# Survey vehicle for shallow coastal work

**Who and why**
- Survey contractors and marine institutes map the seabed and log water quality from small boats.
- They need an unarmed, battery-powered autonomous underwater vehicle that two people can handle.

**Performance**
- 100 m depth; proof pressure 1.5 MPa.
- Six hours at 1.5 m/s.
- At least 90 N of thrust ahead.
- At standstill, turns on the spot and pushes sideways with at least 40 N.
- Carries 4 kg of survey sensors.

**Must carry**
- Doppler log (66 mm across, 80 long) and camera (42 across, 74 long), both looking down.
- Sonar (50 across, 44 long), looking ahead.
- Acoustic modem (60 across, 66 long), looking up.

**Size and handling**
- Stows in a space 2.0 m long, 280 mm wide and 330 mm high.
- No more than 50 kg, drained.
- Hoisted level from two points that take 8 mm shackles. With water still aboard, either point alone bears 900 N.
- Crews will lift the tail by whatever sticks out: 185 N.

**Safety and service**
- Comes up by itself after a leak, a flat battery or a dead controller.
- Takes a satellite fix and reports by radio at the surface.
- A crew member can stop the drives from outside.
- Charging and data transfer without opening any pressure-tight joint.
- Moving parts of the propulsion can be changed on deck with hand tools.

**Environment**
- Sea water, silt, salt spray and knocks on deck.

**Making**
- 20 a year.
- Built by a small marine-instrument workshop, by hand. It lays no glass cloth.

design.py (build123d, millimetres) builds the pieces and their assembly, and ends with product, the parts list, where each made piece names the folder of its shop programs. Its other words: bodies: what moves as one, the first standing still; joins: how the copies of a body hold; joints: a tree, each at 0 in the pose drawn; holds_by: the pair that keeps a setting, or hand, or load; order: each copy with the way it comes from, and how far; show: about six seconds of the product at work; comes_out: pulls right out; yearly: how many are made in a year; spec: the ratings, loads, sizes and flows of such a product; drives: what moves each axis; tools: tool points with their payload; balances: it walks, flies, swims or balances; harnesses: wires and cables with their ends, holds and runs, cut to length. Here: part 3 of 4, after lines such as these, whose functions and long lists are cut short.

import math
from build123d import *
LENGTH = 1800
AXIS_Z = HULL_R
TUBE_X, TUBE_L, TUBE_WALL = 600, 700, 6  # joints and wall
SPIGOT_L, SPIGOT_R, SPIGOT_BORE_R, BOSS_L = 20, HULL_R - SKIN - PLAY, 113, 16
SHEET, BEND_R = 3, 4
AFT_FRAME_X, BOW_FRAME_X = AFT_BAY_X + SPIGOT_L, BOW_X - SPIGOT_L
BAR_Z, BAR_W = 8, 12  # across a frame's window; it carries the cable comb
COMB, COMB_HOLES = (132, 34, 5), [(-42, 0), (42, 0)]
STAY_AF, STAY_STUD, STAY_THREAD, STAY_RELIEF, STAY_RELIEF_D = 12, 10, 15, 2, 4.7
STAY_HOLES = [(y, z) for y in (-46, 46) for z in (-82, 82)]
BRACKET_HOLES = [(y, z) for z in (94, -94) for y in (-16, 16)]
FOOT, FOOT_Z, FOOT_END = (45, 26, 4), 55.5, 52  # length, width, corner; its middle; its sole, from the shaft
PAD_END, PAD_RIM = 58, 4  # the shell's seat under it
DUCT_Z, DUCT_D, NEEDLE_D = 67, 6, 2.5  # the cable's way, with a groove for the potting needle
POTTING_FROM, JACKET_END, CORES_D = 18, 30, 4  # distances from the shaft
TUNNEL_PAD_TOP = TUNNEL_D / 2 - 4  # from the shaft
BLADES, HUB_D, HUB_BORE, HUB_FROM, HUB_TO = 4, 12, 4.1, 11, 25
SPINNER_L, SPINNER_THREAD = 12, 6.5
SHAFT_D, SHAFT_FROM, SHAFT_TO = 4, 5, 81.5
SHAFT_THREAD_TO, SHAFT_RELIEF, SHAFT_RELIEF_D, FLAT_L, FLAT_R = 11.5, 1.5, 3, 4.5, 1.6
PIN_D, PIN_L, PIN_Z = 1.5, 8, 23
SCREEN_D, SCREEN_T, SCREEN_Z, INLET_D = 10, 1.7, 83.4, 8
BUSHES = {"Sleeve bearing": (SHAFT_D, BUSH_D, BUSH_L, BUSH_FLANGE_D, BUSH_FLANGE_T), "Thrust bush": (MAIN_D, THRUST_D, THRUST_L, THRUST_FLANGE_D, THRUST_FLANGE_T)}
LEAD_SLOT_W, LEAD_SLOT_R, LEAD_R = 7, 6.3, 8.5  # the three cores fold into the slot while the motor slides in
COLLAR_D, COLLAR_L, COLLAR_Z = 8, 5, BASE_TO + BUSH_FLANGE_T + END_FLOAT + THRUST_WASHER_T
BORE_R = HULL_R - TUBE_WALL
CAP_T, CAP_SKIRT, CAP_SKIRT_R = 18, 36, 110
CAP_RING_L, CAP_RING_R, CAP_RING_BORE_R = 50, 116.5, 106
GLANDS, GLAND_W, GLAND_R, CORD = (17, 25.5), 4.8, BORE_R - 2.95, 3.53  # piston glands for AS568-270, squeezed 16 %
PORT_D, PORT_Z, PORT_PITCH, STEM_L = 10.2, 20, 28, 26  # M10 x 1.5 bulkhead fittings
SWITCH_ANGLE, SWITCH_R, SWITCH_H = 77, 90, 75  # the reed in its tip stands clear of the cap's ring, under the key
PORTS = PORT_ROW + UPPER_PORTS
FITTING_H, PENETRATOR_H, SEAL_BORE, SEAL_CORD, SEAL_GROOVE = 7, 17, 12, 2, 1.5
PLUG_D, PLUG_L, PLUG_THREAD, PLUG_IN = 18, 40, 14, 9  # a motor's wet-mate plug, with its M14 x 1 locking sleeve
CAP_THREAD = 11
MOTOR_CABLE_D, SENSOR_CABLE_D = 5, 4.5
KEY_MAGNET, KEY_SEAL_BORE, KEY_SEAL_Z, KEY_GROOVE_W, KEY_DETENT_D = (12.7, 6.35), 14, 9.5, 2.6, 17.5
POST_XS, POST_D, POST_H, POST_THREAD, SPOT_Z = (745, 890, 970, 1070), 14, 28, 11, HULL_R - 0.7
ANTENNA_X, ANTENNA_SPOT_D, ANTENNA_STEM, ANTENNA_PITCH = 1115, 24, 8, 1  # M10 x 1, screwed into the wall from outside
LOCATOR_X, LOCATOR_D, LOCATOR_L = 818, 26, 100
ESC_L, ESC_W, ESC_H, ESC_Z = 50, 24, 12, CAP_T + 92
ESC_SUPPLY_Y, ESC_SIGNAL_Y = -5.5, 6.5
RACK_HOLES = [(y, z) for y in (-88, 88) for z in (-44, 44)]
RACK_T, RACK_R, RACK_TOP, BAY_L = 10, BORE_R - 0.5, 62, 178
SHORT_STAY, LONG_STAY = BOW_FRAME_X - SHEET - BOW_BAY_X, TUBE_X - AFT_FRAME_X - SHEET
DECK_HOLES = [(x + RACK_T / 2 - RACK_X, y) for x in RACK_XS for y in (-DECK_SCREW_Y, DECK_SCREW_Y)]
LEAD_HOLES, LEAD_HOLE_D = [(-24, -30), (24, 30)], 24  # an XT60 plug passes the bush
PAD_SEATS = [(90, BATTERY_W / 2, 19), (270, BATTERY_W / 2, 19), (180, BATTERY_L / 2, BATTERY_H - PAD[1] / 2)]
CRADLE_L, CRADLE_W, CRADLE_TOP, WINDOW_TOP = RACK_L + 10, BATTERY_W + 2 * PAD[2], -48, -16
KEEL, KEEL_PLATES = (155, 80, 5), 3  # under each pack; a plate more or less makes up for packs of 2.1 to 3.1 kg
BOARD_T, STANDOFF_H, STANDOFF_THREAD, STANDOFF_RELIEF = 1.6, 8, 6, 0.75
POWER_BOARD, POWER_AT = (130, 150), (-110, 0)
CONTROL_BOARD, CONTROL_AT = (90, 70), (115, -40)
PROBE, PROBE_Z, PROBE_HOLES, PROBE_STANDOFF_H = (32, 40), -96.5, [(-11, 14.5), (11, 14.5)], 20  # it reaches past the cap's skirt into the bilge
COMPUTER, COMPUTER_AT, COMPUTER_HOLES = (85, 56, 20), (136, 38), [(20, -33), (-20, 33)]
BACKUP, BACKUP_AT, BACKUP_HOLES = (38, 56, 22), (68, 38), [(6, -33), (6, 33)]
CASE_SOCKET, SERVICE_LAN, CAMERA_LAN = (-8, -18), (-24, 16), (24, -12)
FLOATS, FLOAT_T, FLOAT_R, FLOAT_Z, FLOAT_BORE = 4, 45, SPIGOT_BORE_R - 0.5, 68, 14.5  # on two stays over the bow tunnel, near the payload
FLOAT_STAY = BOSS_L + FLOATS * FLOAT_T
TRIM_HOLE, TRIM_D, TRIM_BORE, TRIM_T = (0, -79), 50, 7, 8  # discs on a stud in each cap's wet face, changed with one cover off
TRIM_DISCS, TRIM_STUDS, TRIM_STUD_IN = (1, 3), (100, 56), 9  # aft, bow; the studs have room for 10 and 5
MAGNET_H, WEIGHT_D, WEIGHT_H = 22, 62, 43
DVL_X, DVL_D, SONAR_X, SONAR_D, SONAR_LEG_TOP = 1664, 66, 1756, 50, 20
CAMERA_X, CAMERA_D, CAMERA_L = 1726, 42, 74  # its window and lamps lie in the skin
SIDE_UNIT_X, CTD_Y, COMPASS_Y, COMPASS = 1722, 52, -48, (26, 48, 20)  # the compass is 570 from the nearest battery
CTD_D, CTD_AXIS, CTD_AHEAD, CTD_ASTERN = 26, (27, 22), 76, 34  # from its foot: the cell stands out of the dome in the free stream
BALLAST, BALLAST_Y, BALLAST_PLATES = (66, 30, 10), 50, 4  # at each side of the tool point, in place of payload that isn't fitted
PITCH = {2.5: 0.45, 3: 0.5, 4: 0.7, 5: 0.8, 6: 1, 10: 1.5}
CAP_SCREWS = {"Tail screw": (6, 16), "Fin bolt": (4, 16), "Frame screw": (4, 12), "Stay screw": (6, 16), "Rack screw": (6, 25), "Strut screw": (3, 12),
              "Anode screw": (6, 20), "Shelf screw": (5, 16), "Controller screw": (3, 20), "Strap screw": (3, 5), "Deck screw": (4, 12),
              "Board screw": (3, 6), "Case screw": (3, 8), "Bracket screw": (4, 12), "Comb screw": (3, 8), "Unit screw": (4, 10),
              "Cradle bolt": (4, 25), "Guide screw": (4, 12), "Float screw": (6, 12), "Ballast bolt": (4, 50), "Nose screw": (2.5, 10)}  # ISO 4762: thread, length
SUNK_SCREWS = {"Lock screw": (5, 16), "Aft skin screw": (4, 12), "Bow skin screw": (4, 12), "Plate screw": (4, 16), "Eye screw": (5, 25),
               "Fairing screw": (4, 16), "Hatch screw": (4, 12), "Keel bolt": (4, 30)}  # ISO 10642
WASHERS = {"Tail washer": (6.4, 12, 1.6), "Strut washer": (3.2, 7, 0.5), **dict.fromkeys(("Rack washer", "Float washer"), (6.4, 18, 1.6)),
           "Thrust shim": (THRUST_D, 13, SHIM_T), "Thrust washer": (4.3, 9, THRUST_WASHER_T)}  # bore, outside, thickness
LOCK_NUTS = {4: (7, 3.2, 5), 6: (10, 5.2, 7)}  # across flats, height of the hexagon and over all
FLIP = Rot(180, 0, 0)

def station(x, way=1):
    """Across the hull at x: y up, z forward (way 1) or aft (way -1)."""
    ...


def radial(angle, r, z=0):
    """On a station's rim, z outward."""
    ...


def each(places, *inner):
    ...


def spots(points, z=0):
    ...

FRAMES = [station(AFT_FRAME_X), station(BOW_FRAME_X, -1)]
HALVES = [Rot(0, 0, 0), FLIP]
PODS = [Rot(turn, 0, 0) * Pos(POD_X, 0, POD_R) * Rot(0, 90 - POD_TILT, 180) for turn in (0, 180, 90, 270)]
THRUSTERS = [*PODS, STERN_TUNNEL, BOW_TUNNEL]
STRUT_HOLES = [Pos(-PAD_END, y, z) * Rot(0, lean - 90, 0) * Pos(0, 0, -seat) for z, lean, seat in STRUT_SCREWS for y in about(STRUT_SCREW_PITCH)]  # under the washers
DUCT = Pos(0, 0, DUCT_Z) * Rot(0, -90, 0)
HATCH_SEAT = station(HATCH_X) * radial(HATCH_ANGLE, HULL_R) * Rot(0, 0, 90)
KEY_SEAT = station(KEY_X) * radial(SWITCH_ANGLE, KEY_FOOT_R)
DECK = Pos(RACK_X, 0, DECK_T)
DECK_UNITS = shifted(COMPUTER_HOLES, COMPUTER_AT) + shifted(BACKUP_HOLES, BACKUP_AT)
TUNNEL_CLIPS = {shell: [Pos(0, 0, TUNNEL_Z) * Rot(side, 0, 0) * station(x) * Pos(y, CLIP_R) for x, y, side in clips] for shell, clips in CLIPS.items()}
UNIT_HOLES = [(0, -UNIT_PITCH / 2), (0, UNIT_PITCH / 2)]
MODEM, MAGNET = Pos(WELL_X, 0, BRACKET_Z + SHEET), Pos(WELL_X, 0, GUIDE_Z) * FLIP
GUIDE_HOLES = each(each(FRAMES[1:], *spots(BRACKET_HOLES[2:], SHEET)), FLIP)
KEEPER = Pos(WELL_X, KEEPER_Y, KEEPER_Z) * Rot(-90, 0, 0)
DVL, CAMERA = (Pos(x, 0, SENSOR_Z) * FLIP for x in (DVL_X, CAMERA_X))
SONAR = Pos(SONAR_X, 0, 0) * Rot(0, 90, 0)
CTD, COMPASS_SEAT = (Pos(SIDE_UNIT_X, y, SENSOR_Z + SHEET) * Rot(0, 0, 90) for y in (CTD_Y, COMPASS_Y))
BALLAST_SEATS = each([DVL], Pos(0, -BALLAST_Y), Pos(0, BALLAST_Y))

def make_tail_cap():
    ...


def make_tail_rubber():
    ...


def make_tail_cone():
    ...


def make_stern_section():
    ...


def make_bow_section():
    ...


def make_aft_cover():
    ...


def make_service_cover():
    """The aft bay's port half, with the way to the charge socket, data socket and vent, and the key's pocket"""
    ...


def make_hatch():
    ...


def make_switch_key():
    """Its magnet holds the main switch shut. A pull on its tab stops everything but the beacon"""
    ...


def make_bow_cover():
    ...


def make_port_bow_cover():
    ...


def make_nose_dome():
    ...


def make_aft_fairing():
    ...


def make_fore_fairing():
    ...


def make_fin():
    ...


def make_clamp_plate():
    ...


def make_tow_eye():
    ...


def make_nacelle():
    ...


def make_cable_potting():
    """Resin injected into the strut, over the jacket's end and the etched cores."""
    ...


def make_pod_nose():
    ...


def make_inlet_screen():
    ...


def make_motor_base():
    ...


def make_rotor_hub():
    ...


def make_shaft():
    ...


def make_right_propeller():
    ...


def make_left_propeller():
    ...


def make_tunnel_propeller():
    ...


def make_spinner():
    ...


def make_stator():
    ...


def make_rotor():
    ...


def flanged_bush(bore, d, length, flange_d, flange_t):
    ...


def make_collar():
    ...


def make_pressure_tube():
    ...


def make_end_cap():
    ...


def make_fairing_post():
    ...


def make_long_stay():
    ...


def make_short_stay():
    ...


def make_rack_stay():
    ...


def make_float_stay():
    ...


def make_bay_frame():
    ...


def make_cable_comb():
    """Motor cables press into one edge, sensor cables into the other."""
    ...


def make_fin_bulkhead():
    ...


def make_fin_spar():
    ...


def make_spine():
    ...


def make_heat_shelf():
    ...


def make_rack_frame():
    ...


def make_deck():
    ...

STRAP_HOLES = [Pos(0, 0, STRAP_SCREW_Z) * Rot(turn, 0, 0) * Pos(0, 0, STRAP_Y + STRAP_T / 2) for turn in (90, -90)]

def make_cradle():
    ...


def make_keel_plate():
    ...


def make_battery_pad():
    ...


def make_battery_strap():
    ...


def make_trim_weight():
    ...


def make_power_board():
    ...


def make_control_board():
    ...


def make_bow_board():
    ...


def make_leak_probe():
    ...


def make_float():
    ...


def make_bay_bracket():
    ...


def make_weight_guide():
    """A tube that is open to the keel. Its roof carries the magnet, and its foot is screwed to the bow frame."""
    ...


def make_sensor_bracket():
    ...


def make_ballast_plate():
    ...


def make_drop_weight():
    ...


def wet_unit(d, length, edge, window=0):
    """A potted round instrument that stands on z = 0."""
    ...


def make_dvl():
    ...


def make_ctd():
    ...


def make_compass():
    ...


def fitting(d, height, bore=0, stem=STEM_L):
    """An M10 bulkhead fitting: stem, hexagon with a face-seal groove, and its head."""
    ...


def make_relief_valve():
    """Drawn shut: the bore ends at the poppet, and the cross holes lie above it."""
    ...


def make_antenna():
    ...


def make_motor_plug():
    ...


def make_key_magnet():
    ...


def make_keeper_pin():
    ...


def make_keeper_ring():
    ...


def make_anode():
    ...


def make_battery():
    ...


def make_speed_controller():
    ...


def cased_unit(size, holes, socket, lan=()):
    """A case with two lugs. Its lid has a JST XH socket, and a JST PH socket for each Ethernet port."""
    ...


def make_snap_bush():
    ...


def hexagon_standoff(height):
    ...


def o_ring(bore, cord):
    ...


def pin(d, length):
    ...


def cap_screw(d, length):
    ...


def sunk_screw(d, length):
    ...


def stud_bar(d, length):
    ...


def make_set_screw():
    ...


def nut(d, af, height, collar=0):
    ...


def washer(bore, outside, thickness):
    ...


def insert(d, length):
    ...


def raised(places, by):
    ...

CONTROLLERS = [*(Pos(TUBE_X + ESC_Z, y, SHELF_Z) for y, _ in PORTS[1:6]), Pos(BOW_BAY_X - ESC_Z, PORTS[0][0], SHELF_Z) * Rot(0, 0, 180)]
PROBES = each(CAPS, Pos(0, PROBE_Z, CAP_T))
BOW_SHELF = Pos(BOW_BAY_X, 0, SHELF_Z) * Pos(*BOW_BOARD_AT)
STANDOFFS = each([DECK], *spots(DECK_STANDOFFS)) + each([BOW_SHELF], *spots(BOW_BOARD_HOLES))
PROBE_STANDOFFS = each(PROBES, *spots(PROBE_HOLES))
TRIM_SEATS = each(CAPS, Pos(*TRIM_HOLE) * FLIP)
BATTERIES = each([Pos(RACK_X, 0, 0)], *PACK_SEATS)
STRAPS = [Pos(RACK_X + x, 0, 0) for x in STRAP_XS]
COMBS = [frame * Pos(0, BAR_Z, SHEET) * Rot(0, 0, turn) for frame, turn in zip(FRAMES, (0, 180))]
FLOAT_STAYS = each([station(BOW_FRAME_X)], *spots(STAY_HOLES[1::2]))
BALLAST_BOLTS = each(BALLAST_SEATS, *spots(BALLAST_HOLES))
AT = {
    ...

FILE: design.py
    **{name: raised([seat], length - TRIM_STUD_IN) for name, seat, length in zip(("Aft trim stud", "Bow trim stud"), TRIM_SEATS, TRIM_STUDS)},
    "Trim weight": [seat * Pos(0, 0, k * TRIM_T) for seat, discs in zip(TRIM_SEATS, TRIM_DISCS) for k in range(discs)],
    "Trim nut": [seat * Pos(0, 0, discs * TRIM_T) for seat, discs in zip(TRIM_SEATS, TRIM_DISCS)],
    "Battery pad": each(BATTERIES, *[radial(angle, r, z) * Rot(0, 0, 90) for angle, r, z in PAD_SEATS]),
    "Battery": BATTERIES,
    "Battery strap": STRAPS,
    "Strap screw": each(STRAPS, *STRAP_HOLES),
    "Deck": [DECK],
    "Deck screw": each([DECK], *spots(DECK_HOLES)),
    "Snap bush": each([DECK], *spots(LEAD_HOLES)),
    "Standoff": STANDOFFS,
    "Probe standoff": PROBE_STANDOFFS,
    "Board screw": raised(STANDOFFS, STANDOFF_H + BOARD_T) + raised(PROBE_STANDOFFS, PROBE_STANDOFF_H + BOARD_T),
    "Power board": [DECK * Pos(*POWER_AT, STANDOFF_H)],
    "Control board": [DECK * Pos(*CONTROL_AT, STANDOFF_H)],
    "Bow board": raised([BOW_SHELF], STANDOFF_H),
    "Leak probe": raised(PROBES, PROBE_STANDOFF_H),
    "Computer": [DECK * Pos(*COMPUTER_AT)],
    "Backup battery": [DECK * Pos(*BACKUP_AT)],
    "Case screw": each([DECK], *spots(DECK_UNITS, 3)),
    "Float stay": FLOAT_STAYS,
    "Float": [station(BOW_FRAME_X + BOSS_L + k * FLOAT_T) for k in range(FLOATS)],
    "Float washer": raised(FLOAT_STAYS, FLOAT_STAY),
    "Float screw": raised(FLOAT_STAYS, FLOAT_STAY + WASHERS["Float washer"][2]),
    "Bay bracket": [MODEM],
    "Bracket screw": each(FRAMES[1:], *spots(BRACKET_HOLES[:2], 2 * SHEET)),
    "Bracket nut": each(each(FRAMES[1:], *spots(BRACKET_HOLES[:2])), FLIP),
    "Guide insert": GUIDE_HOLES,
    "Guide screw": raised(GUIDE_HOLES, SHEET),
    **dict.fromkeys(("Keeper pin", "Keeper ring"), [KEEPER]),
    "Acoustic modem": [MODEM],
    "Holding magnet": [MAGNET],
    "Drop weight": raised([MAGNET], MAGNET_H),
    "Doppler log": [DVL],
    "Camera": [CAMERA],
    "Sonar": [SONAR],
    "CTD probe": [CTD],
    "Compass": [COMPASS_SEAT],
    "Unit screw": each(each([MODEM, MAGNET, CTD, SONAR, CAMERA, DVL, COMPASS_SEAT], *spots(UNIT_HOLES, -SHEET)), FLIP),
    "Ballast plate": [seat * Pos(0, 0, k * BALLAST[2]) for k in range(BALLAST_PLATES) for seat in BALLAST_SEATS],
    "Ballast bolt": each(raised(BALLAST_BOLTS, -SHEET), FLIP),
    "Ballast nut": raised(BALLAST_BOLTS, BALLAST_PLATES * BALLAST[2]),
    **dict.fromkeys(("Tail cone", "Stern section", "Aft cover", "Service cover", "Hatch", "Bow cover", "Port bow cover", "Bow section", "Nose dome",
                     "Aft fairing", "Fore fairing", "Sensor bracket", "Weight guide"), HALVES[:1]),
}
AT["Frame screw"] = raised(AT["Frame insert"], SHEET)
HULL = Pos(0, 0, AXIS_Z) * Rot(0, 0, 90)  # the vehicle heads along +y, with +x to starboard


def copies(name, piece):
    return [HULL * place * piece for place in AT[name]]


if __name__ == "__main__":
    assembly = Compound(children=[
        *copies("Pressure tube", make_pressure_tube()),  # Pressure tube
        *copies("End cap", make_end_cap()),  # End cap
        *copies("Tail cap", make_tail_cap()),  # Tail cap
        *copies("Tail rubber", make_tail_rubber()),  # Tail rubber
        *copies("Tail cone", make_tail_cone()),  # Tail cone
        *copies("Stern section", make_stern_section()),  # Stern section
        *copies("Aft cover", make_aft_cover()),  # Aft cover
        *copies("Service cover", make_service_cover()),  # Service cover
        *copies("Hatch", make_hatch()),  # Hatch
        *copies("Switch key", make_switch_key()),  # Switch key
        *copies("Bow cover", make_bow_cover()),  # Bow cover
        *copies("Port bow cover", make_port_bow_cover()),  # Port bow cover
        *copies("Bow section", make_bow_section()),  # Bow section
        *copies("Nose dome", make_nose_dome()),  # Nose dome
        *copies("Aft fairing", make_aft_fairing()),  # Aft fairing
        *copies("Fore fairing", make_fore_fairing()),  # Fore fairing
        *copies("Fairing post", make_fairing_post()),  # Fairing post
        *copies("Clamp plate", make_clamp_plate()),  # Clamp plate
        *copies("Tow eye", make_tow_eye()),  # Tow eye
        *copies("Fin", make_fin()),  # Fin

        *copies("Fin spar", make_fin_spar()),  # Fin spar
        *copies("Spine", make_spine()),  # Spine
        *copies("Fin bulkhead", make_fin_bulkhead()),  # Fin bulkhead
        *copies("Bay frame", make_bay_frame()),  # Bay frame
        *copies("Cable comb", make_cable_comb()),  # Cable comb
        *copies("Long stay", make_long_stay()),  # Long stay
        *copies("Short stay", make_short_stay()),  # Short stay
        *copies("Rack stay", make_rack_stay()),  # Rack stay
        *copies("Float stay", make_float_stay()),  # Float stay
        *copies("Nacelle", make_nacelle()),  # Nacelle
        *copies("Pod nose", make_pod_nose()),  # Pod nose
        *copies("Inlet screen", make_inlet_screen()),  # Inlet screen
        *copies("Motor base", make_motor_base()),  # Motor base
        *copies("Stator", make_stator()),  # Stator
        *copies("Cable potting", make_cable_potting()),  # Cable potting
        *copies("Rotor", make_rotor()),  # Rotor
        *copies("Rotor hub", make_rotor_hub()),  # Rotor hub
        *copies("Shaft", make_shaft()),  # Shaft
        *copies("Sleeve bearing", flanged_bush(*BUSHES["Sleeve bearing"])),  # Sleeve bearing
        *copies("Thrust bush", flanged_bush(*BUSHES["Thrust bush"])),  # Thrust bush
        *copies("Collar", make_collar()),  # Collar
        *copies("Right propeller", make_right_propeller()),  # Right propeller
        *copies("Left propeller", make_left_propeller()),  # Left propeller
        *copies("Tunnel propeller", make_tunnel_propeller()),  # Tunnel propeller
        *copies("Spinner", make_spinner()),  # Spinner
        *copies("Heat shelf", make_heat_shelf()),  # Heat shelf
        *copies("Speed controller", make_speed_controller()),  # Speed controller
        *copies("Rack frame", make_rack_frame()),  # Rack frame
        *copies("Cradle", make_cradle()),  # Cradle
        *copies("Keel plate", make_keel_plate()),  # Keel plate
        *copies("Trim weight", make_trim_weight()),  # Trim weight
        *copies("Battery", make_battery()),  # Battery
        *copies("Battery pad", make_battery_pad()),  # Battery pad
        *copies("Battery strap", make_battery_strap()),  # Battery strap
        *copies("Deck", make_deck()),  # Deck
        *copies("Snap bush", make_snap_bush()),  # Snap bush
        *copies("Standoff", hexagon_standoff(STANDOFF_H)),  # Standoff
        *copies("Probe standoff", hexagon_standoff(PROBE_STANDOFF_H)),  # Probe standoff
        *copies("Power board", make_power_board()),  # Power board
        *copies("Control board", make_control_board()),  # Control board
        *copies("Bow board", make_bow_board()),  # Bow board
        *copies("Leak probe", make_leak_probe()),  # Leak probe
        *copies("Float", make_float()),  # Float
        *copies("Bay bracket", make_bay_bracket()),  # Bay bracket
        *copies("Sensor bracket", make_sensor_bracket()),  # Sensor bracket
        *copies("Drop weight", make_drop_weight()),  # Drop weight
        *copies("Weight guide", make_weight_guide()),  # Weight guide
        *copies("Keeper pin", make_keeper_pin()),  # Keeper pin
        *copies("Keeper ring", make_keeper_ring()),  # Keeper ring
        *copies("Ballast plate", make_ballast_plate()),  # Ballast plate
        *copies("Antenna", make_antenna()),  # Antenna
        *copies("Anode", make_anode()),  # Anode
        *copies("Computer", cased_unit(COMPUTER, COMPUTER_HOLES, 12.7, (SERVICE_LAN, CAMERA_LAN))),  # Computer
        *copies("Backup battery", cased_unit(BACKUP, BACKUP_HOLES, 7.7)),  # Backup battery
        *copies("Acoustic modem", wet_unit(60, 66, 8)),  # Acoustic modem
        *copies("Holding magnet", wet_unit(42, MAGNET_H, 0.5)),  # Holding magnet
        *copies("Doppler log", make_dvl()),  # Doppler log
        *copies("Camera", wet_unit(CAMERA_D, CAMERA_L, 2, 28)),  # Camera
        *copies("Sonar", wet_unit(SONAR_D, LENGTH - SONAR_X, 4)),  # Sonar
        *copies("CTD probe", make_ctd()),  # CTD probe
        *copies("Compass", make_compass()),  # Compass
        *copies("Locator", pin(LOCATOR_D, LOCATOR_L)),  # Locator
        *copies("Motor socket", fitting(PLUG_THREAD, PENETRATOR_H)),  # Motor socket
        *copies("Motor plug", make_motor_plug()),  # Motor plug
        *copies("Sensor penetrator", fitting(14, PENETRATOR_H, SENSOR_CABLE_D)),  # Sensor penetrator
        *copies("Vent plug", fitting(16, 40)),  # Vent plug
        *copies("Relief valve", make_relief_valve()),  # Relief valve
        *copies("Charge socket", fitting(16, 40)),  # Charge socket
        *copies("Data socket", fitting(16, 40)),  # Data socket
        *copies("Blanking plug", fitting(14, 9)),  # Blanking plug
        *copies("Main switch", fitting(17, SWITCH_H)),  # Main switch
        *copies("Depth sensor", fitting(14, 10)),  # Depth sensor
        *copies("Hull seal", o_ring(2 * GLAND_R, CORD)),  # Hull seal
        *copies("Port seal", o_ring(SEAL_BORE, SEAL_CORD)),  # Port seal
        *copies("Key seal", o_ring(KEY_SEAL_BORE, SEAL_CORD)),  # Key seal
        *copies("Key magnet", make_key_magnet()),  # Key magnet
        *copies("Port nut", nut(10, 16, 5)),  # Port nut
        *copies("Fin nut", nut(4, *LOCK_NUTS[4])),  # Fin nut
        *copies("Bracket nut", nut(4, *LOCK_NUTS[4])),  # Bracket nut
        *copies("Cradle nut", nut(4, *LOCK_NUTS[4])),  # Cradle nut
        *copies("Keel nut", nut(4, *LOCK_NUTS[4])),  # Keel nut
        *copies("Ballast nut", nut(4, *LOCK_NUTS[4])),  # Ballast nut
        *copies("Trim nut", nut(6, *LOCK_NUTS[6])),  # Trim nut
        *copies("Aft trim stud", stud_bar(6, TRIM_STUDS[0])),  # Aft trim stud
        *copies("Bow trim stud", stud_bar(6, TRIM_STUDS[1])),  # Bow trim stud
        *copies("Drive pin", pin(PIN_D, PIN_L)),  # Drive pin
        *copies("Collar screw", make_set_screw()),  # Collar screw
        *copies("Strut insert", insert(3, 6)),  # Strut insert
        *copies("Skin insert", insert(4, 6)),  # Skin insert
        *copies("Frame insert", insert(4, 8)),  # Frame insert
        *copies("Hatch insert", insert(4, 6)),  # Hatch insert
        *copies("Guide insert", insert(4, 8)),  # Guide insert
        *copies("Tail washer", washer(*WASHERS["Tail washer"])),  # Tail washer
        *copies("Strut washer", washer(*WASHERS["Strut washer"])),  # Strut washer
        *copies("Rack washer", washer(*WASHERS["Rack washer"])),  # Rack washer
        *copies("Float washer", washer(*WASHERS["Float washer"])),  # Float washer
        *copies("Thrust shim", washer(*WASHERS["Thrust shim"])),  # Thrust shim
        *copies("Thrust washer", washer(*WASHERS["Thrust washer"])),  # Thrust washer
        *copies("Tail screw", cap_screw(*CAP_SCREWS["Tail screw"])),  # Tail screw
        *copies("Fin bolt", cap_screw(*CAP_SCREWS["Fin bolt"])),  # Fin bolt
        *copies("Frame screw", cap_screw(*CAP_SCREWS["Frame screw"])),  # Frame screw
        *copies("Stay screw", cap_screw(*CAP_SCREWS["Stay screw"])),  # Stay screw
        *copies("Rack screw", cap_screw(*CAP_SCREWS["Rack screw"])),  # Rack screw
        *copies("Strut screw", cap_screw(*CAP_SCREWS["Strut screw"])),  # Strut screw
        *copies("Nose screw", cap_screw(*CAP_SCREWS["Nose screw"])),  # Nose screw
        *copies("Anode screw", cap_screw(*CAP_SCREWS["Anode screw"])),  # Anode screw
        *copies("Shelf screw", cap_screw(*CAP_SCREWS["Shelf screw"])),  # Shelf screw
        *copies("Controller screw", cap_screw(*CAP_SCREWS["Controller screw"])),  # Controller screw
        *copies("Strap screw", cap_screw(*CAP_SCREWS["Strap screw"])),  # Strap screw
        *copies("Deck screw", cap_screw(*CAP_SCREWS["Deck screw"])),  # Deck screw
        *copies("Board screw", cap_screw(*CAP_SCREWS["Board screw"])),  # Board screw
        *copies("Case screw", cap_screw(*CAP_SCREWS["Case screw"])),  # Case screw
        *copies("Bracket screw", cap_screw(*CAP_SCREWS["Bracket screw"])),  # Bracket screw
        *copies("Comb screw", cap_screw(*CAP_SCREWS["Comb screw"])),  # Comb screw
        *copies("Unit screw", cap_screw(*CAP_SCREWS["Unit screw"])),  # Unit screw
        *copies("Cradle bolt", cap_screw(*CAP_SCREWS["Cradle bolt"])),  # Cradle bolt
        *copies("Guide screw", cap_screw(*CAP_SCREWS["Guide screw"])),  # Guide screw
        *copies("Float screw", cap_screw(*CAP_SCREWS["Float screw"])),  # Float screw
        *copies("Ballast bolt", cap_screw(*CAP_SCREWS["Ballast bolt"])),  # Ballast bolt
        *copies("Lock screw", sunk_screw(*SUNK_SCREWS["Lock screw"])),  # Lock screw
        *copies("Aft skin screw", sunk_screw(*SUNK_SCREWS["Aft skin screw"])),  # Aft skin screw
        *copies("Bow skin screw", sunk_screw(*SUNK_SCREWS["Bow skin screw"])),  # Bow skin screw
        *copies("Plate screw", sunk_screw(*SUNK_SCREWS["Plate screw"])),  # Plate screw
        *copies("Eye screw", sunk_screw(*SUNK_SCREWS["Eye screw"])),  # Eye screw
        *copies("Fairing screw", sunk_screw(*SUNK_SCREWS["Fairing screw"])),  # Fairing screw
        *copies("Hatch screw", sunk_screw(*SUNK_SCREWS["Hatch screw"])),  # Hatch screw
        *copies("Keel bolt", sunk_screw(*SUNK_SCREWS["Keel bolt"])),  # Keel bolt
    ])


# ======== The product

def point(place, *local):
    return [round(v, 3) for v in (HULL * place * Pos(*local)).position] if local else point(place, 0, 0, 0)


def hull_point(x, y, z):
    return point(Pos(x, y, z))


def heading(place, local=(0, 0, 1)):
    return [round(v, 6) for v in (HULL * place * Pos(*local)).position - (HULL * place).position]


def hull_way(*way):
    return heading(Pos(), way)


def named(name, numbers=None):
    return [f"{name}-{n}" for n in numbers or range(1, len(AT[name]) + 1)]


def place_of(copy):
    name, _, number = copy.rpartition("-")
    return AT[name][int(number) - 1]


def made(material, finish, *names):
    return {name: {"folder": name.lower().replace(" ", "_"), "material": material, "finish": finish} for name in names}


def bought(what, material, finish, grams, **more):
    return {"bought": what, "material": material, "finish": finish, "grams": grams, **more}


def threads(d, places, z0, z1, male=False, pitch=None):
    return [{"male": male, "d": d, "pitch": pitch or PITCH[d], "from": list((place * Pos(0, 0, z0)).position), "to": list((place * Pos(0, 0, z1)).position)} for place in places]


YELLOW, YELLOW_PLASTIC, ANODISED, BLACK = "#d2ac2a paint", "#d2ac2a plastic", "anodised aluminium", "black anodised aluminium"
ALUMINIUM, ALUMINIUM_SHEET, STAINLESS, ACETAL = "aluminium 6061-T6", "aluminium 5052-H32", "stainless steel 316", "acetal (POM)"
ORIGIN = HALVES[:1]
STEM_THREAD = threads(10, ORIGIN, 0, -STEM_L, male=True)
UNIT_THREADS = threads(4, spots(UNIT_HOLES), 0, 9)
# No catalogue motor fits the 26 pod: this one is wound and potted to order, and its ratings are worked out, not measured.
# 26 turns a tooth, three teeth in parallel: 9.8 A are 85 ampere-turns in coil sides of 4.7 mm2, half of it copper; 36 A/mm2 and 34 W, in a flow of sea water.
# The section then gives a mean 0.248 N m with its ring at 1.6 T, and 0.30 at 12 A; a tenth goes to the ends, the water and the bushes.
MOTOR = "frameless flooded brushless outrunner motor 1830, 9 teeth, 12 N48 poles, potted, epoxy-sealed stainless rotor, 14.8 V 160 W, 0.22 N m at 4800 rpm"
KEEPER_PIN = "detent pin 8 x 80 with ring, stainless, 30 kN double shear"

PIECES = {
    **made(ALUMINIUM, YELLOW, "Pressure tube", "Fairing post"),
    **made(ALUMINIUM, ANODISED, "End cap", "Long stay", "Short stay", "Rack stay", "Float stay", "Heat shelf"),
    **made(ALUMINIUM, "black paint", "Tow eye"),
    **made(STAINLESS, "black paint", "Spinner", "Rotor hub"),  # no anode reaches a thruster, so all of its bare metal is stainless
    **made(ALUMINIUM_SHEET, ANODISED, "Clamp plate", "Deck", "Battery strap", "Bay bracket", "Sensor bracket", "Cradle"),
    **made(STAINLESS, "stainless steel", "Fin spar", "Spine", "Fin bulkhead", "Bay frame", "Motor base"),
    **made(STAINLESS, "black paint", "Ballast plate"),  # coated, to keep it off the aluminium bracket
    **made(STAINLESS, "stainless steel", "Shaft"),  # cold-drawn bar, yield 450 MPa
    **made("mild steel S235", "zinc steel", "Trim weight", "Keel plate"),
    **made("mild steel S235", YELLOW, "Drop weight"),  # its 0.1 powder coat is the gap that keeps remanence from holding it
    **made("PA12", YELLOW, "Tail cone", "Stern section", "Aft cover", "Service cover", "Hatch", "Bow cover", "Port bow cover", "Bow section", "Nose dome",
           "Aft fairing", "Fore fairing", "Nacelle", "Pod nose"),
    **made("PA12", "black plastic", "Right propeller", "Left propeller", "Tunnel propeller", "Cable comb", "Weight guide", "Switch key"),
    **made(ACETAL, YELLOW_PLASTIC, "Tail cap"),
    **made(ACETAL, "white plastic", "Rack frame"),
    **made("phenolic laminate", YELLOW, "Fin"),
    **made("foam", "orange foam", "Float"),  # rigid closed-cell buoyancy foam for 200 m
    **made("rubber EPDM", "black rubber", "Battery pad", "Tail rubber"),  # 60 Shore A
    **made("FR4", "green plastic", "Power board", "Control board", "Bow board", "Leak probe"),
    "Stator": bought(MOTOR, "copper", "copper", 37),
    "Rotor": bought(MOTOR, "stainless steel 430", "stainless steel", 31),
    "Inlet screen": bought(f"sintered five-layer wire-mesh disc {SCREEN_D} x {SCREEN_T}, 100 micron, stainless", STAINLESS, "stainless steel", 0.66),
    "Cable potting": bought("thixotropic two-part polyurethane potting resin for underwater cable", "polyurethane", "black rubber", 0.5),
    **{name: bought("flanged plain bush {} x {} x {}, flange {}, plastic".format(*BUSHES[name]), "PPS with solid lubricant", "dark grey plastic", grams)  # an underwater grade that doesn't swell
       for name, grams in (("Sleeve bearing", 0.15), ("Thrust bush", 0.25))},
    "Thrust shim": bought("shim ring 7 x 13 x 0.3, stainless, DIN 988", STAINLESS, "stainless steel", 0.23),  # backs the whole flange
    "Collar": bought("shaft collar DIN 705 A 4, stainless", STAINLESS, "stainless steel", 1.4, threads=threads(2.5, [radial(0, 0, COLLAR_L / 2)], COLLAR_D / 2, SHAFT_D / 2)),
    "Speed controller": bought("reversing sensorless brushless motor controller 7 to 26 V 20 A with current telemetry, aluminium case", "aluminium", "blue anodised aluminium", 32),
    "Battery": bought("lithium-ion battery pack 4S 14.8 V 35 Ah with protection, balancer, thermistor and 35 A fuse", "ABS", "blue plastic", 2600),  # 40 cells of 48 g, in their case
    "Backup battery": bought("primary battery pack 3 x CR123A, 9 V 1.5 Ah, with protection and thermal fuse", "ABS", "blue plastic", 70),
    "Computer": bought("single-board computer 5 V 5 W with two Ethernet ports, in a heat-sink case", "aluminium", BLACK, 150),
    "Antenna": bought("potted satellite and radio antenna with position reporter and strobe, RS-485, 6 to 18 V 1.5 W, M10 x 1 stem", "epoxy", "clear", 60,
                      threads=threads(10, ORIGIN, 0, -ANTENNA_STEM, male=True, pitch=ANTENNA_PITCH)),
    "Locator": bought("water-activated 37.5 kHz locator pinger, self-contained", "aluminium", "orange paint", 120),
    "Acoustic modem": bought("acoustic modem, RS-485, 10 to 18 V 2 W, 300 m", "polyurethane", "black plastic", 290, threads=UNIT_THREADS),
    "Holding magnet": bought("potted electric holding magnet 15 V 2 W 200 N", "steel", "nickel", 190, threads=UNIT_THREADS),
    "Doppler log": bought("Doppler velocity log with altimeter, 1 MHz, RS-485, 10 to 30 V 4 W, 300 m", "aluminium", BLACK, 460, threads=UNIT_THREADS),
    "Camera": bought("self-recording underwater camera with LED ring, Ethernet, 10 to 18 V 4 W, 300 m", "aluminium", BLACK, 150, threads=UNIT_THREADS),
    "Sonar": bought("forward obstacle sonar 115 kHz, RS-485, 10 to 18 V 1.5 W, 300 m", "aluminium", BLACK, 160, threads=UNIT_THREADS),
    "CTD probe": bought("conductivity, temperature and turbidity probe, RS-485, 10 to 18 V 0.5 W, 300 m", "acetal", "grey plastic", 140, threads=UNIT_THREADS),
    "Compass": bought("potted tilt-compensated compass, RS-485, 10 to 18 V 0.3 W, 300 m", "epoxy", "black plastic", 40, threads=UNIT_THREADS),
    "Motor socket": bought("M10 three-pin wet-mate bulkhead socket 16 A, IP68, 300 m mated or open", "aluminium", "red anodised aluminium", 16,
                           threads=STEM_THREAD + threads(PLUG_THREAD, ORIGIN, PENETRATOR_H, FITTING_H, male=True, pitch=1)),
    "Motor plug": bought("three-pin wet-mate cable plug 16 A with locking sleeve, field-fitted, IP68, 300 m", "polyurethane", "black plastic", 14,
                         threads=threads(PLUG_THREAD, ORIGIN, 0, PLUG_IN, pitch=1)),
    "Data socket": bought("M10 four-pin wet-mate Ethernet bulkhead socket with blanking plug, IP68, 300 m", STAINLESS, "black rubber", 45, threads=STEM_THREAD),
    "Blanking plug": bought("M10 blank for a spare port, 950 m", "aluminium", BLACK, 12, threads=STEM_THREAD),
    "Keeper pin": bought(KEEPER_PIN, "stainless steel 304", "stainless steel", 38.7),
    "Keeper ring": bought(KEEPER_PIN, "stainless steel 304", "stainless steel", 1.45),
    "Key magnet": bought("waterproof plastic-encapsulated neodymium disc magnet {} x {}".format(*KEY_MAGNET), "neodymium in a plastic shell", "black plastic", 2.4),
    "Sensor penetrator": bought("M10 compression cable penetrator for 4.5 cable, 950 m", "aluminium", BLACK, 14, threads=STEM_THREAD),
    "Vent plug": bought("M10 vacuum test port with plug", "aluminium", "blue anodised aluminium", 17, threads=STEM_THREAD),
    "Relief valve": bought("M10 self-resealing pressure relief valve for subsea battery housings, opens at 0.7 bar, bore 6, 300 m", "aluminium", BLACK, 20, threads=STEM_THREAD),
    "Charge socket": bought("M10 two-pin wet-mate bulkhead socket 10 A with blanking plug, IP68, 300 m", STAINLESS, "black rubber", 45, threads=STEM_THREAD),
    "Main switch": bought("M10 bulkhead magnetic reed switch, normally open, 30 V 0.5 A", "aluminium", BLACK, 45, threads=STEM_THREAD),
    "Depth sensor": bought("M10 bulkhead depth sensor, I2C, 3.3 V, 300 m", "aluminium", "red anodised aluminium", 14, threads=STEM_THREAD),
    "Anode": bought("zinc disc anode 40 x 11", "zinc", "zinc", 82),
    "Hull seal": bought("O-ring AS568-270, NBR 70", "rubber NBR", "black rubber", 9),
    **{name: bought("large washer 6.4 x 18 x 1.6, stainless", STAINLESS, "stainless steel", 2.8) for name in ("Rack washer", "Float washer")},
    **{name: {"bought": f"ORING {bore}x{SEAL_CORD}", "material": "rubber NBR"} for name, bore in (("Port seal", SEAL_BORE), ("Key seal", KEY_SEAL_BORE))},
    "Snap bush": bought("nylon snap bush for a 24 hole in a 4 panel, bore 21", "PA6", "black plastic", 1),
    **{name: bought(f"male-female hexagon standoff M3 x {height} + 6, 5.5 across flats, brass", "brass", "brass", grams,
                    threads=threads(3, ORIGIN, -STANDOFF_RELIEF, -STANDOFF_THREAD, male=True) + threads(3, ORIGIN, height, height - STANDOFF_THREAD))
       for name, height, grams in (("Standoff", STANDOFF_H, 1.78), ("Probe standoff", PROBE_STANDOFF_H, 4.45))},
    **{name: {"bought": what, "material": STAINLESS, "finish": YELLOW if name in ("Lock screw", "Bow skin screw", "Fairing screw", "Tail screw", "Hatch screw") else "stainless steel"} for name, what in (
        ("Port nut", "ISO4035 M10"), ("Fin nut", "ISO10511 M4"), ("Keel nut", "ISO10511 M4"), ("Drive pin", f"ISO2338 {PIN_D}x{PIN_L}"),
        ("Collar screw", "ISO4026 M2.5x3"), ("Tail washer", "ISO7089 M6"), ("Bracket nut", "ISO10511 M4"), ("Trim nut", "ISO7040 M6"),
        ("Aft trim stud", f"ROD M6x{TRIM_STUDS[0]}"), ("Bow trim stud", f"ROD M6x{TRIM_STUDS[1]}"),
        ("Strut insert", "INSERT M3x6"), ("Skin insert", "INSERT M4x6"), ("Frame insert", "INSERT M4x8"), ("Hatch insert", "INSERT M4x6"), ("Guide insert", "INSERT M4x8"),
        ("Thrust washer", "ISO7089 M4"), ("Strut washer", "ISO7089 M3"), ("Cradle nut", "ISO10511 M4"), ("Ballast nut", "ISO10511 M4"),
        *((name, f"ISO4762 M{d}x{length}") for name, (d, length) in CAP_SCREWS.items()),
        *((name, f"ISO10642 M{d}x{length}") for name, (d, length) in SUNK_SCREWS.items()))},
}

CUT_THREADS = {
    "Pressure tube": threads(10, [radial(90, SPOT_Z, ANTENNA_X - TUBE_X)], 0, BORE_R - SPOT_Z, pitch=ANTENNA_PITCH),
    "Shaft": threads(SHAFT_D, ORIGIN, SHAFT_FROM, SHAFT_THREAD_TO, male=True),
    "Spinner": threads(SHAFT_D, ORIGIN, HUB_FROM, HUB_FROM - SPINNER_THREAD),
    "End cap": threads(6, spots(STAY_HOLES), 0, CAP_THREAD) + threads(6, spots(RACK_HOLES, CAP_T), 0, -CAP_THREAD),
    **{name: threads(6, ORIGIN, -stud, -STAY_RELIEF, male=True) + threads(6, ORIGIN, length, length - STAY_THREAD)
       for name, length, stud in (("Long stay", LONG_STAY, STAY_STUD), ("Short stay", SHORT_STAY, STAY_STUD), ("Rack stay", BAY_L, STAY_STUD + RACK_T),
                                  ("Float stay", FLOAT_STAY, STAY_STUD + SHEET))},
}
for piece_name, cut_threads in CUT_THREADS.items():
    PIECES[piece_name]["threads"] = cut_threads

PROPELLERS = named("Right propeller") + named("Left propeller") + named("Tunnel propeller")
JOINS = [
    # The hub's two fits are knurled. The drive pin is only m6 in H7: the propeller's slot keeps it in
    # The base is bonded into the nacelle, so that it stays put, and spares its leads, while nose and rotor are off.
    *[join for n in range(1, 7) for join in (
        [f"Stator-{n}", f"Motor base-{n}", "glue"], [f"Motor base-{n}", f"Nacelle-{n}", "glue"], [f"Inlet screen-{n}", f"Pod nose-{n}", "glue"],
        [f"Rotor-{n}", f"Rotor hub-{n}", "press"], [f"Shaft-{n}", f"Rotor hub-{n}", "press"], [f"Drive pin-{n}", f"Shaft-{n}", "press"],
        [f"Sleeve bearing-{n}", f"Motor base-{n}", "press"], [f"Thrust bush-{n}", f"Motor base-{n}", "press"], [f"Cable potting-{n}", f"Nacelle-{n}", "glue"])],
    # Thread locker, which a tool undoes. Every other screw without a lock nut has it too, unlisted
    *[[one, other, "glue"] for names in (("Spinner", "Shaft"), ("Collar screw", "Collar"), ("Tail screw", "Spine"))
      for one, other in zip(*map(named, names))],
    ["Aft trim stud-1", "End cap-1", "glue"], ["Bow trim stud-1", "End cap-2", "glue"],
    # The knurled stainless inserts are melted in, not pressed cold
    *[[copy, f"Nacelle-{k // len(STRUT_HOLES) + 1}", "press"] for k, copy in enumerate(named("Strut insert"))],
    *[[copy, "Stern section-1" if place.position.X < TUBE_X else "Bow section-1", "press"]
      for name in ("Skin insert", "Frame insert") for copy, place in zip(named(name), AT[name])],
    *[[copy, host, "press"] for name, host in (("Hatch insert", "Service cover-1"), ("Guide insert", "Weight guide-1")) for copy in named(name)],
    *[[spar, other, "weld"] for spar in named("Fin spar") for other in ("Spine-1", "Fin bulkhead-1")],  # TIG fillets
    ["Spine-1", "Fin bulkhead-1", "weld"],
    *[[post, "Pressure tube-1", "weld"] for post in named("Fairing post")],  # TIG fillets
    *[[pad, f"Battery-{k // len(PAD_SEATS) + 1}", "glue"] for k, pad in enumerate(named("Battery pad"))],
    *[[bush, "Deck-1", "snap"] for bush in named("Snap bush")],
    ["Locator-1", "Aft fairing-1", "snap"],
    ["Key magnet-1", "Switch key-1", "glue"],
    # An electromagnet: while it is off, the weight lies on the keeper pin, near enough to be drawn up again.
    ["Drop weight-1", "Holding magnet-1", "magnet"],
]

# ---- Order of assembly
# In service, the key, the keeper pin, propellers and rotors (under the two screws of a nose) are reached from outside; charging, data and the vacuum test through the hatch.
# With one bay cover off, trim discs are changed and the motors are unplugged, so that the cone comes off with its pods.
# Batteries, fuses, boards and any unit with a cable through a penetrator need the housing opened: the bow comes off first, and frees the antenna's plug.
UP, DOWN, AHEAD, ASTERN, TO_PORT, TO_STARBOARD = (0, 0, 1), (0, 0, -1), (1, 0, 0), (-1, 0, 0), (0, 1, 0), (0, -1, 0)


def put(name, numbers=None, way=UP, travel=40):
    """Steps that bring copies in along one of their own axes; those that come the same way share a step."""
    ways = {}
    for copy in named(name, numbers):
        ways.setdefault(tuple(heading(place_of(copy), way)), []).append(copy)
    return [{"put": some, "from": list(direction), "travel": travel} for direction, some in ways.items()]


def first(copy):
    return [{"put": [copy]}]


def group(name, steps, way, travel, place=Pos()):
    return [{"group": name, "steps": steps}, {"put": ["@" + name], "from": heading(place, way), "travel": travel}]


def span(low, high):
    return list(range(low, high + 1))


def thruster_steps(n):
    """Builds thruster n, screws it into its shell and fits its propeller."""
    place, pair, four = THRUSTERS[n - 1], [2 * n - 1, 2 * n], span(4 * n - 3, 4 * n)
    aft, outward = heading(place, DOWN), heading(place, AHEAD)
    rotor = first(f"Shaft-{n}") + put("Rotor hub", [n], DOWN) + put("Rotor", [n], UP, 60) + put("Drive pin", [n], UP, 15)
    motor = (first(f"Motor base-{n}") + put("Stator", [n], DOWN) + put("Thrust shim", [n], DOWN) + put("Thrust bush", [n]) + put("Sleeve bearing", [n])
             + group(f"rotor {n}", rotor, DOWN, 60, place) + put("Thrust washer", [n]) + put("Collar", [n]) + put("Collar screw", [n], UP, 15))
    pod = (first(f"Nacelle-{n}") + put("Strut insert", four) + group(f"motor {n}", motor, DOWN, 60, place)
           + group(f"nose {n}", first(f"Pod nose-{n}") + put("Inlet screen", [n]), UP, 40, place) + put("Nose screw", pair)
           + [{"put": [f"Cable potting-{n}"], "in_place": "poured"}])
    steps = group(f"thruster {n}", pod, AHEAD, 60, place)
    if n > len(PODS):  # along the tunnel, then sideways into its socket
        steps[1] = {"put": steps[1]["put"], "path": [[(FOOT_END - TUNNEL_PAD_TOP + 1) * v for v in outward], [120 * v for v in aft]]}
    steps += put("Strut washer", four, UP, 20) + put("Strut screw", four, UP, 20)
    return steps + [{"put": [PROPELLERS[n - 1]], "from": aft, "travel": 22 if n <= len(PODS) else 60}] + put("Spinner", [n], DOWN, 12)


def pod_steps(n):
    """A pod takes its propeller before it goes on the cone."""
    build, *fitting_steps, screw, spinner = thruster_steps(n)
    build["steps"] += [screw, spinner]
    return [build, *fitting_steps]


def board_steps(name, n, standoffs):
    return put("Standoff", standoffs) + put(name, [n]) + put("Board screw", standoffs)


def cap_steps(n, fittings, controllers):
    ports, pair = span(len(PORTS) * (n - 1) + 1, len(PORTS) * n), [2 * n - 1, 2 * n]
    return (first(f"End cap-{n}") + put("Hull seal", pair[:1]) + put("Hull seal", pair[1:]) + put("Port seal", ports) + fittings + put("Port nut", ports)
            + put("Anode", [n], UP, 60) + put("Anode screw", [n])
            + put("Probe standoff", pair) + put("Leak probe", [n]) + put("Board screw", [len(STANDOFFS) + k for k in pair])
            + put("Heat shelf", [n]) + put("Shelf screw", span(4 * n - 3, 4 * n))
            + put("Speed controller", controllers) + put("Controller screw", span(2 * controllers[0] - 1, 2 * controllers[-1])))


def frame_steps(n):
    return first(f"Bay frame-{n}") + put("Cable comb", [n]) + put("Comb screw", [2 * n - 1, 2 * n])


def unit_steps(name, n):
    return put(name) + put("Unit screw", [2 * n - 1, 2 * n], UP, 15)


def plug_steps(numbers):
    """Motor plugs come in from the side of the open bay."""
    plugs = named("Motor plug", numbers)
    return [{"put": plugs, "path": [heading(place_of(plugs[0]), (0, 0, CAP_RING_L)), hull_way(0, -200, 0)]}]


def trim_steps():
    """The discs and their nuts go on from the open bays: down to the stud's tip, then along it."""
    steps, discs = [], iter(named("Trim weight"))
    for seat, count, length, lock_nut in zip(TRIM_SEATS, TRIM_DISCS, TRIM_STUDS, named("Trim nut")):
        for k in range(count + 1):
            along = length - TRIM_STUD_IN - k * TRIM_T + 1
            steps.append({"put": [next(discs) if k < count else lock_nut],
                          "path": [heading(seat, (0, 0, along)), hull_way(0, 0, 50), hull_way(0, 65, 0), heading(seat, (0, 0, 10)), hull_way(0, 100, 0)]})
    return steps


RACK_STEPS = (
    put("Short stay", span(1, 4)) + put("Rack frame", [1]) + put("Rack stay", span(1, 4)) + put("Rack frame", [2]) + put("Rack stay", span(5, 8))
    + put("Rack frame", [3]) + put("Rack washer") + put("Rack screw") + put("Cradle", None, AHEAD, CRADLE_L + 20) + put("Cradle bolt") + put("Cradle nut", None, UP, 15)
    + put("Keel bolt") + [step for k in span(1, KEEL_PLATES) for step in put("Keel plate", [k, k + KEEL_PLATES])] + put("Keel nut")
    + [step for n in (1, 2) for step in group(f"battery {n}", first(f"Battery-{n}") + put("Battery pad", span(3 * n - 2, 3 * n)), UP, 160)]
    + put("Battery strap", None, UP, 140) + put("Strap screw")
    + group("deck", first("Deck-1") + put("Snap bush"), UP, 80) + put("Deck screw")
    + board_steps("Power board", 1, span(1, 6)) + board_steps("Control board", 1, span(7, 10)) + put("Computer") + put("Backup battery") + put("Case screw"))
TAIL_STEPS = (
    put("Long stay", None, UP, 70) + group("aft frame", frame_steps(1), ASTERN, 40) + put("Stay screw", span(1, 4))
    + group("stern", first("Stern section-1") + put("Skin insert", span(1, 4)) + put("Frame insert", span(1, 6) + span(13, 16)) + thruster_steps(5), ASTERN, 40)
    + put("Frame screw", span(1, 6))
    + group("fin frame", first("Fin bulkhead-1") + put("Spine", None, DOWN) + put("Fin spar", None, ASTERN, 170), ASTERN, 40) + put("Frame screw", span(13, 16))
    + put("Fin", None, TO_PORT, 90) + put("Fin bolt", None, UP, 18) + put("Fin nut", None, UP, 10)
    + group("cone", first("Tail cone-1") + [step for n in span(1, 4) for step in pod_steps(n)], ASTERN, 180)
    + put("Tail rubber", None, DOWN) + put("Tail cap", None, DOWN) + put("Tail washer") + put("Tail screw") + plug_steps(span(1, 5)))
BOW_FRAME_STEPS = (
    frame_steps(2) + put("Bay bracket", None, ASTERN) + put("Bracket screw") + put("Bracket nut") + unit_steps("Acoustic modem", 1)
    + group("release", first("Weight guide-1") + put("Guide insert") + put("Holding magnet", None, UP, 90) + put("Unit screw", [3, 4], UP, 15), ASTERN, 40) + put("Guide screw"))
BOW_STEPS = (
    cap_steps(2, put("Motor socket", [6]) + put("Sensor penetrator") + put("Depth sensor") + put("Blanking plug") + put("Bow trim stud", None, UP, 60), [6])
    + board_steps("Bow board", 1, span(11, 16)) + put("Short stay", span(5, 8), UP, 70)
    + group("bow shell", first("Bow section-1") + put("Skin insert", span(5, 12)) + put("Frame insert", span(7, 12) + span(17, 19)) + thruster_steps(6)
            + group("bow frame", BOW_FRAME_STEPS, ASTERN, 40) + put("Frame screw", span(7, 12)), AHEAD, 90)
    + put("Stay screw", [5, 6]) + put("Float stay") + [step for n in span(1, FLOATS) for step in put("Float", [n], UP, FLOAT_STAY)] + put("Float washer") + put("Float screw")
    + plug_steps([6]) + put("Sensor bracket", None, AHEAD) + put("Frame screw", span(17, 19))
    + unit_steps("Sonar", 4) + unit_steps("CTD probe", 3) + unit_steps("Compass", 7) + unit_steps("Camera", 5) + unit_steps("Doppler log", 6)
    + put("Ballast bolt", None, UP, 55) + [step for k in span(1, BALLAST_PLATES) for step in put("Ballast plate", [2 * k - 1, 2 * k], UP, 50)] + put("Ballast nut", None, UP, 15))
ORDER = (
    cap_steps(1, put("Motor socket", span(1, 5)) + put("Relief valve") + put("Charge socket") + put("Data socket") + put("Vent plug") + put("Main switch")
              + put("Aft trim stud", None, UP, 60), span(1, 5))
    + RACK_STEPS + TAIL_STEPS
    + group("tube", first("Pressure tube-1") + put("Fairing post") + put("Port seal", [2 * len(PORTS) + 1]) + put("Antenna"), AHEAD, TUBE_L) + put("Lock screw", span(1, 6))
    + group("bow", BOW_STEPS, AHEAD, 160) + put("Lock screw", span(7, 12))
    + trim_steps() + put("Tow eye", None, TO_PORT) + put("Eye screw")
    + put("Nose dome", None, AHEAD, 210) + put("Aft cover", None, TO_STARBOARD, 140) + put("Bow cover", None, TO_STARBOARD, 140)
    + group("service side", first("Service cover-1") + put("Hatch insert"), TO_PORT, 140) + put("Port bow cover", None, TO_PORT, 140)
    + put("Clamp plate", None, AHEAD) + put("Plate screw") + put("Aft skin screw") + put("Bow skin screw")
    + put("Hatch", None, tuple(Plane(HATCH_SEAT).z_dir)) + put("Hatch screw")
    + group("top", first("Aft fairing-1") + put("Locator", None, (0, -1, 0)), UP, 50) + put("Fore fairing", None, UP, 50) + put("Fairing screw")
    + put("Drop weight", None, UP, 70) + [{"put": ["Keeper pin-1", "Keeper ring-1"], "from": heading(KEEPER), "travel": 120}]
    + group("key", first("Switch key-1") + put("Key magnet", None, DOWN) + put("Key seal", None, DOWN), UP, 40, KEY_SEAT))

# ---- Electrics
VOLTS, BUS_AMPS, POD_AMPS, TUNNEL_AMPS, PHASE_AMPS = 14.8, 30, 12, 8, 9.8  # a phase carries 12 A for two thirds of the time
CONTROLLED = (3, 1, 5, 2, 4, 6)  # the thruster of each speed controller
CONTROLLER_AMPS = [POD_AMPS if n <= len(PODS) else TUNNEL_AMPS for n in CONTROLLED]
WET_WATTS = {"Holding magnet": 2, "Camera": 4, "Sonar": 1.5, "Doppler log": 4, "CTD probe": 0.5, "Acoustic modem": 2, "Compass": 0.3}  # in the order of their penetrators
WET_SOCKETS = ["J1", "J2", "J3", "J4", "J5", "J6", "J11"]  # on the bow board

# Pins of the plugs, from pin 1
POWER_LINK = ["VAUX", "GND", "+5V", "GND", "PWM1", "PWM2", "PWM3", "PWM4", "PWM5", "TELEM", "ARM", "HOLD", "LEAK", "MAGNET", "VSENSE1", "VSENSE2"]
BOW_LINK = ["VAUX", "GND", "BUS_A", "BUS_B", "+3V3", "SCL", "GND", "SDA", "PWM6", "TELEM", "LEAK", "MAGNET", "BEACON"]
COMPUTER_PINS, DEPTH_PINS = ["+5V", "GND", "HOST_RX", "HOST_TX"], ["+3V3", "SCL", "SDA", "GND"]
CHARGE_PINS, BACKUP_PINS = ["GND", "CHARGE"], ["BACKUP", "GND"]
SWITCH_PINS, LEAK_PINS, MAGNET_PINS = ["SWITCH", "GND"], ["LEAK", "GND"], ["WET1", "MAGNET"]
SERVICE_PAIRS, CAMERA_PAIRS = ([f"{port}_{line}" for line in ("TXP", "TXN", "RXP", "RXN")] for port in ("LAN", "CAM"))  # 100BASE-TX
CAMERA_PINS = ["WET2", "GND", *CAMERA_PAIRS]


def battery_pins(n):
    return ["GND", f"VBAT{n}"]


def supply_pins(n):
    return ["GND", f"ESC{n}"]


def signal_pins(n):
    return [f"PWM{n}", "GND", "TELEM"]


def bus_pins(rail):
    return [rail, "GND", "BUS_A", "BUS_B"]


def wet_pins(n):
    return {1: MAGNET_PINS, 2: CAMERA_PINS}.get(n, bus_pins(f"WET{n}"))


def on_unit(copy, by, at, out, row, **more):
    """A cable's end on a bought unit, in the unit's own frame."""
    place = place_of(copy)
    return {"on": copy, "by": by, "at": point(place, *at), "out": heading(place, out), "row": heading(place, row), **more}


def on_board(copy, ref, **more):
    return {"board": copy, "ref": ref, **more}


def tie(copy, *at):
    return {"tie": copy, "at": hull_point(*at), "along": hull_way(*AHEAD)}


def tape(copy, x, y, z, along=ASTERN):
    return {"by": "tape", "on": copy, "at": hull_point(x, y, z), "along": hull_way(*along)}

def comb(n, y, z):
    return {"by": f"Cable comb-{n}", "at": hull_point((COMBS[n - 1] * Pos(0, 0, COMB[2] / 2)).position.X, y, z), "along": heading(COMBS[n - 1])}


def clip(shell, k):
    return {"by": f"{shell}-1", "at": point(TUNNEL_CLIPS[shell][k]), "along": hull_way(*AHEAD)}


def gland(copy):
    return {"by": copy, "at": point(place_of(copy), 0, 0, (PENETRATOR_H - STEM_L) / 2), "along": heading(place_of(copy), DOWN)}


def wires(nets, size, amps, signal_size=None):
    """Pin to pin. Supply wires carry amps; the others are signals."""
    colours = iter(("white", "yellow", "green", "blue", "violet", "grey", "brown", "pink", "orange") * 2)
    return {"wires": [[net, f"a.{k}", f"b.{k}", *((f"{size} {'black' if net == 'GND' else 'red'}", amps) if net.startswith(RAILS) else (f"{signal_size or size} {next(colours)}", 0.01))]
                      for k, net in enumerate(nets, 1)]}


def cable(kind, d, nets, colours, amps):
    return {"cables": [{"kind": kind, "d": d, "from": "a", "to": "b", "cores": [[net, str(k), str(k), colour, amps] for k, (net, colour) in enumerate(zip(nets, colours), 1)]}]}


def harness(name, after, start, way, end, conductors, cover=None):
    """way: free lengths, holds, and the points in the hull by which the fitter leads it."""
    holds, via = {}, ["a"]
    for item in way:
        if isinstance(item, dict):
            via.append(f"h{len(holds) + 1}")
            holds[via[-1]] = item
        else:
            via.append(hull_point(*item) if isinstance(item, tuple) else item)
    return {"name": name, "after": after, "ends": {"a": start, "b": end}, "holds": holds,
            "runs": [{"via": [*via, "b"], **({"cover": cover} if cover else {})}], **conductors}


RAILS = ("GND", "VBAT", "VAUX", "+", "ESC", "CHARGE", "BACKUP", "BEACON", "MAGNET")
POWER, CONTROL, BOW = "Power board-1", "Control board-1", "Bow board-1"
RACK_DONE, TAIL_DONE, BOW_DONE = "Case screw-1", "Motor plug-1", "Unit screw-11"
LABELLED = {"keyed": "numbered sleeve"}
THREADED = {"fitted_in_place": True, **LABELLED}
STAY_Y, STAY_Z = RACK_HOLES[-1]

MOTOR_WAYS = [  # from each controller's thruster to the comb
    [137, (150, -44, 6), (180, -48, 24), (212, -54, 44), clip("Stern section", 0), 134],
    [128, (152, 0, 39), (186, -4, 46), clip("Stern section", 1), 135],
    [92, (315, -37, -3), (335, -20, 8), (354, -4, 18)],
    [128, (152, 0, -39), (186, 4, -48), clip("Stern section", 2), 162, (285, 22, -45), (325, 28, 5)],
    [137, (150, 44, 6), (180, 48, 24), (212, 54, 44), clip("Stern section", 3), 134],
    [46]]
WET_WAYS = {  # from each unit to its penetrator
    "Holding magnet": [160, (1388, -5, -10), (1362, -44, 14)],
    "Camera": [238, (1718, -8, -6), (1680, -26, 14), (1590, -28, 42), clip("Bow section", 1), 101, comb(2, *PORTS[2]), 141],
    "Sonar": [238, (1710, 0, 8), (1590, 0, 42), clip("Bow section", 2), 101, comb(2, *PORTS[3]), 141],
    "Doppler log": [180, (1658, 3, -2), (1600, 22, 38), clip("Bow section", 3), 101, comb(2, *PORTS[4]), 141],
    "CTD probe": [180, (1630, 70, 8), (1570, 57, 44), clip("Bow section", 4), 101, comb(2, *PORTS[5]), 141],
    "Acoustic modem": [185, (1390, 14, 30), (1366, 66, 21)],
    "Compass": [190, (1630, -52, 4), (1570, -56, 44), clip("Bow section", 0), 101, comb(2, *PORTS[1]), 150]}
PHASE_COLOURS, PAIR_COLOURS = ("blue", "green", "white"), ("white", "orange", "yellow", "green")
ETHERNET = ("4x0.14 screened twisted-pair Ethernet cable", 3.9)


def phases(n):
    return [f"{phase}{n}" for phase in "UVW"]


def motor_harness(n):
    """A thruster's own cable. Its jacket ends in the strut's potting and in plug n, so that none of it enters the housing."""
    stator, plug, (length, *way) = f"Stator-{CONTROLLED[n - 1]}", f"Motor plug-{n}", MOTOR_WAYS[n - 1]
    place = place_of(stator)
    duct = [tuple((place * DUCT * Pos(0, 0, reach)).position) for reach in (PAD_END, PAD_END + 3)]
    held = [comb(1, *PORTS[n]), 195] if n < len(CONTROLLERS) else [comb(2, PORTS[1][0], 2 * BAR_Z - PORT_Z), 104]
    jacket = {"by": "strip", "at": point(place * DUCT, 0, 0, JACKET_END), "along": heading(place * DUCT)}
    lead = harness(f"Motor {n}", TAIL_DONE if n < len(CONTROLLERS) else BOW_DONE, jacket, [length + FOOT_END - JACKET_END, *duct, *way, *held],
                   {**on_unit(plug, "M12 power 3", (0, 0, PLUG_L), UP, AHEAD, drawn=plug, **THREADED), "on": f"Motor socket-{n}"},  # the contacts of an M12 power plug
                   cable("3x1 water-blocked PUR underwater cable", MOTOR_CABLE_D, phases(n), PHASE_COLOURS, PHASE_AMPS))
    lead["ends"]["coils"] = on_unit(stator, "lead", (-LEAD_R, 0, DUCT_Z), ASTERN, TO_PORT, pitch=1.8)
    lead["runs"].insert(0, ["coils", JACKET_END - LEAD_R, "a"])
    lead["wires"] = [[net, f"coils.{k}", f"a.{k}", f"1 mm2 PTFE {colour}", PHASE_AMPS] for k, (net, colour) in enumerate(zip(phases(n), PHASE_COLOURS), 1)]
    return lead


def phase_harness(n):
    """The dry leads of motor socket n, to speed controller n."""
    return harness(f"Phases {n}", RACK_DONE if n < len(CONTROLLERS) else BOW_DONE, stem_end(f"Motor socket-{n}"), [55],
                   on_unit(f"Speed controller-{n}", "MR30", (-ESC_L / 2, 0, ESC_H / 2), ASTERN, TO_PORT, **THREADED),
                   {"wires": [[net, f"a.{k}", f"b.{k}", f"AWG18 silicone {colour}", PHASE_AMPS] for k, (net, colour) in enumerate(zip(phases(n), PHASE_COLOURS), 1)]})


def controller_ends(n):
    return (on_unit(f"Speed controller-{n}", "XT30", (ESC_L / 2, ESC_SUPPLY_Y, ESC_H / 2), AHEAD, TO_PORT, **LABELLED),
            on_unit(f"Speed controller-{n}", "JST PH 3", (ESC_L / 2, ESC_SIGNAL_Y, ESC_H / 2), AHEAD, TO_PORT, **LABELLED))


def supply_harness(n, way, cover=None):
    return harness(f"Supply {n}", RACK_DONE, on_board(POWER, f"J1{n}", **LABELLED), way, controller_ends(n)[0],
                   wires(supply_pins(n), "AWG16 silicone", CONTROLLER_AMPS[n - 1]), cover)


def signal_harness(n, after, socket, way):
    return harness(f"Signal {n}", after, socket, way, controller_ends(n)[1], wires(signal_pins(n), "AWG26", 0.02), "twisted")


def wet_harness(n, unit):
    """A wet unit's own cable, through penetrator n to the bow board."""
    copy, amps = f"{unit}-1", round(WET_WATTS[unit] / VOLTS, 2)
    tails = {"CTD probe": (CTD_AXIS[0], CTD_ASTERN, CTD_AXIS[1]), "Compass": (0, COMPASS[1] / 2, COMPASS[2] / 2)}
    start = on_unit(copy, "lead", tails[unit], TO_PORT, AHEAD) if unit in tails else on_unit(copy, "lead", (0, 0, 0), DOWN, AHEAD)
    kind = {"Holding magnet": "2x0.25", "Camera": "6x0.14 screened twisted-pair"}.get(unit, "4x0.25 screened")
    cores = cable(f"{kind} PUR underwater cable", SENSOR_CABLE_D, wet_pins(n), ("red", "black", *PAIR_COLOURS), amps)
    return harness(unit, BOW_DONE, start, [*WET_WAYS[unit], gland(f"Sensor penetrator-{n}"), *([140, (1205, -57, 54)] if unit == "Compass" else [84])],
                   on_board(BOW, WET_SOCKETS[n - 1], **THREADED), cores)


def stem_end(copy):
    return on_unit(copy, "lead", (0, 0, -STEM_L), DOWN, AHEAD)


def lid_end(copy, size, pins):
    return on_unit(copy, f"JST XH {len(pins)}", (*CASE_SOCKET, size[2]), UP, AHEAD)


def lan_end(port):
    return on_unit("Computer-1", "JST PH 4", (*port, COMPUTER[2]), UP, AHEAD, **THREADED)
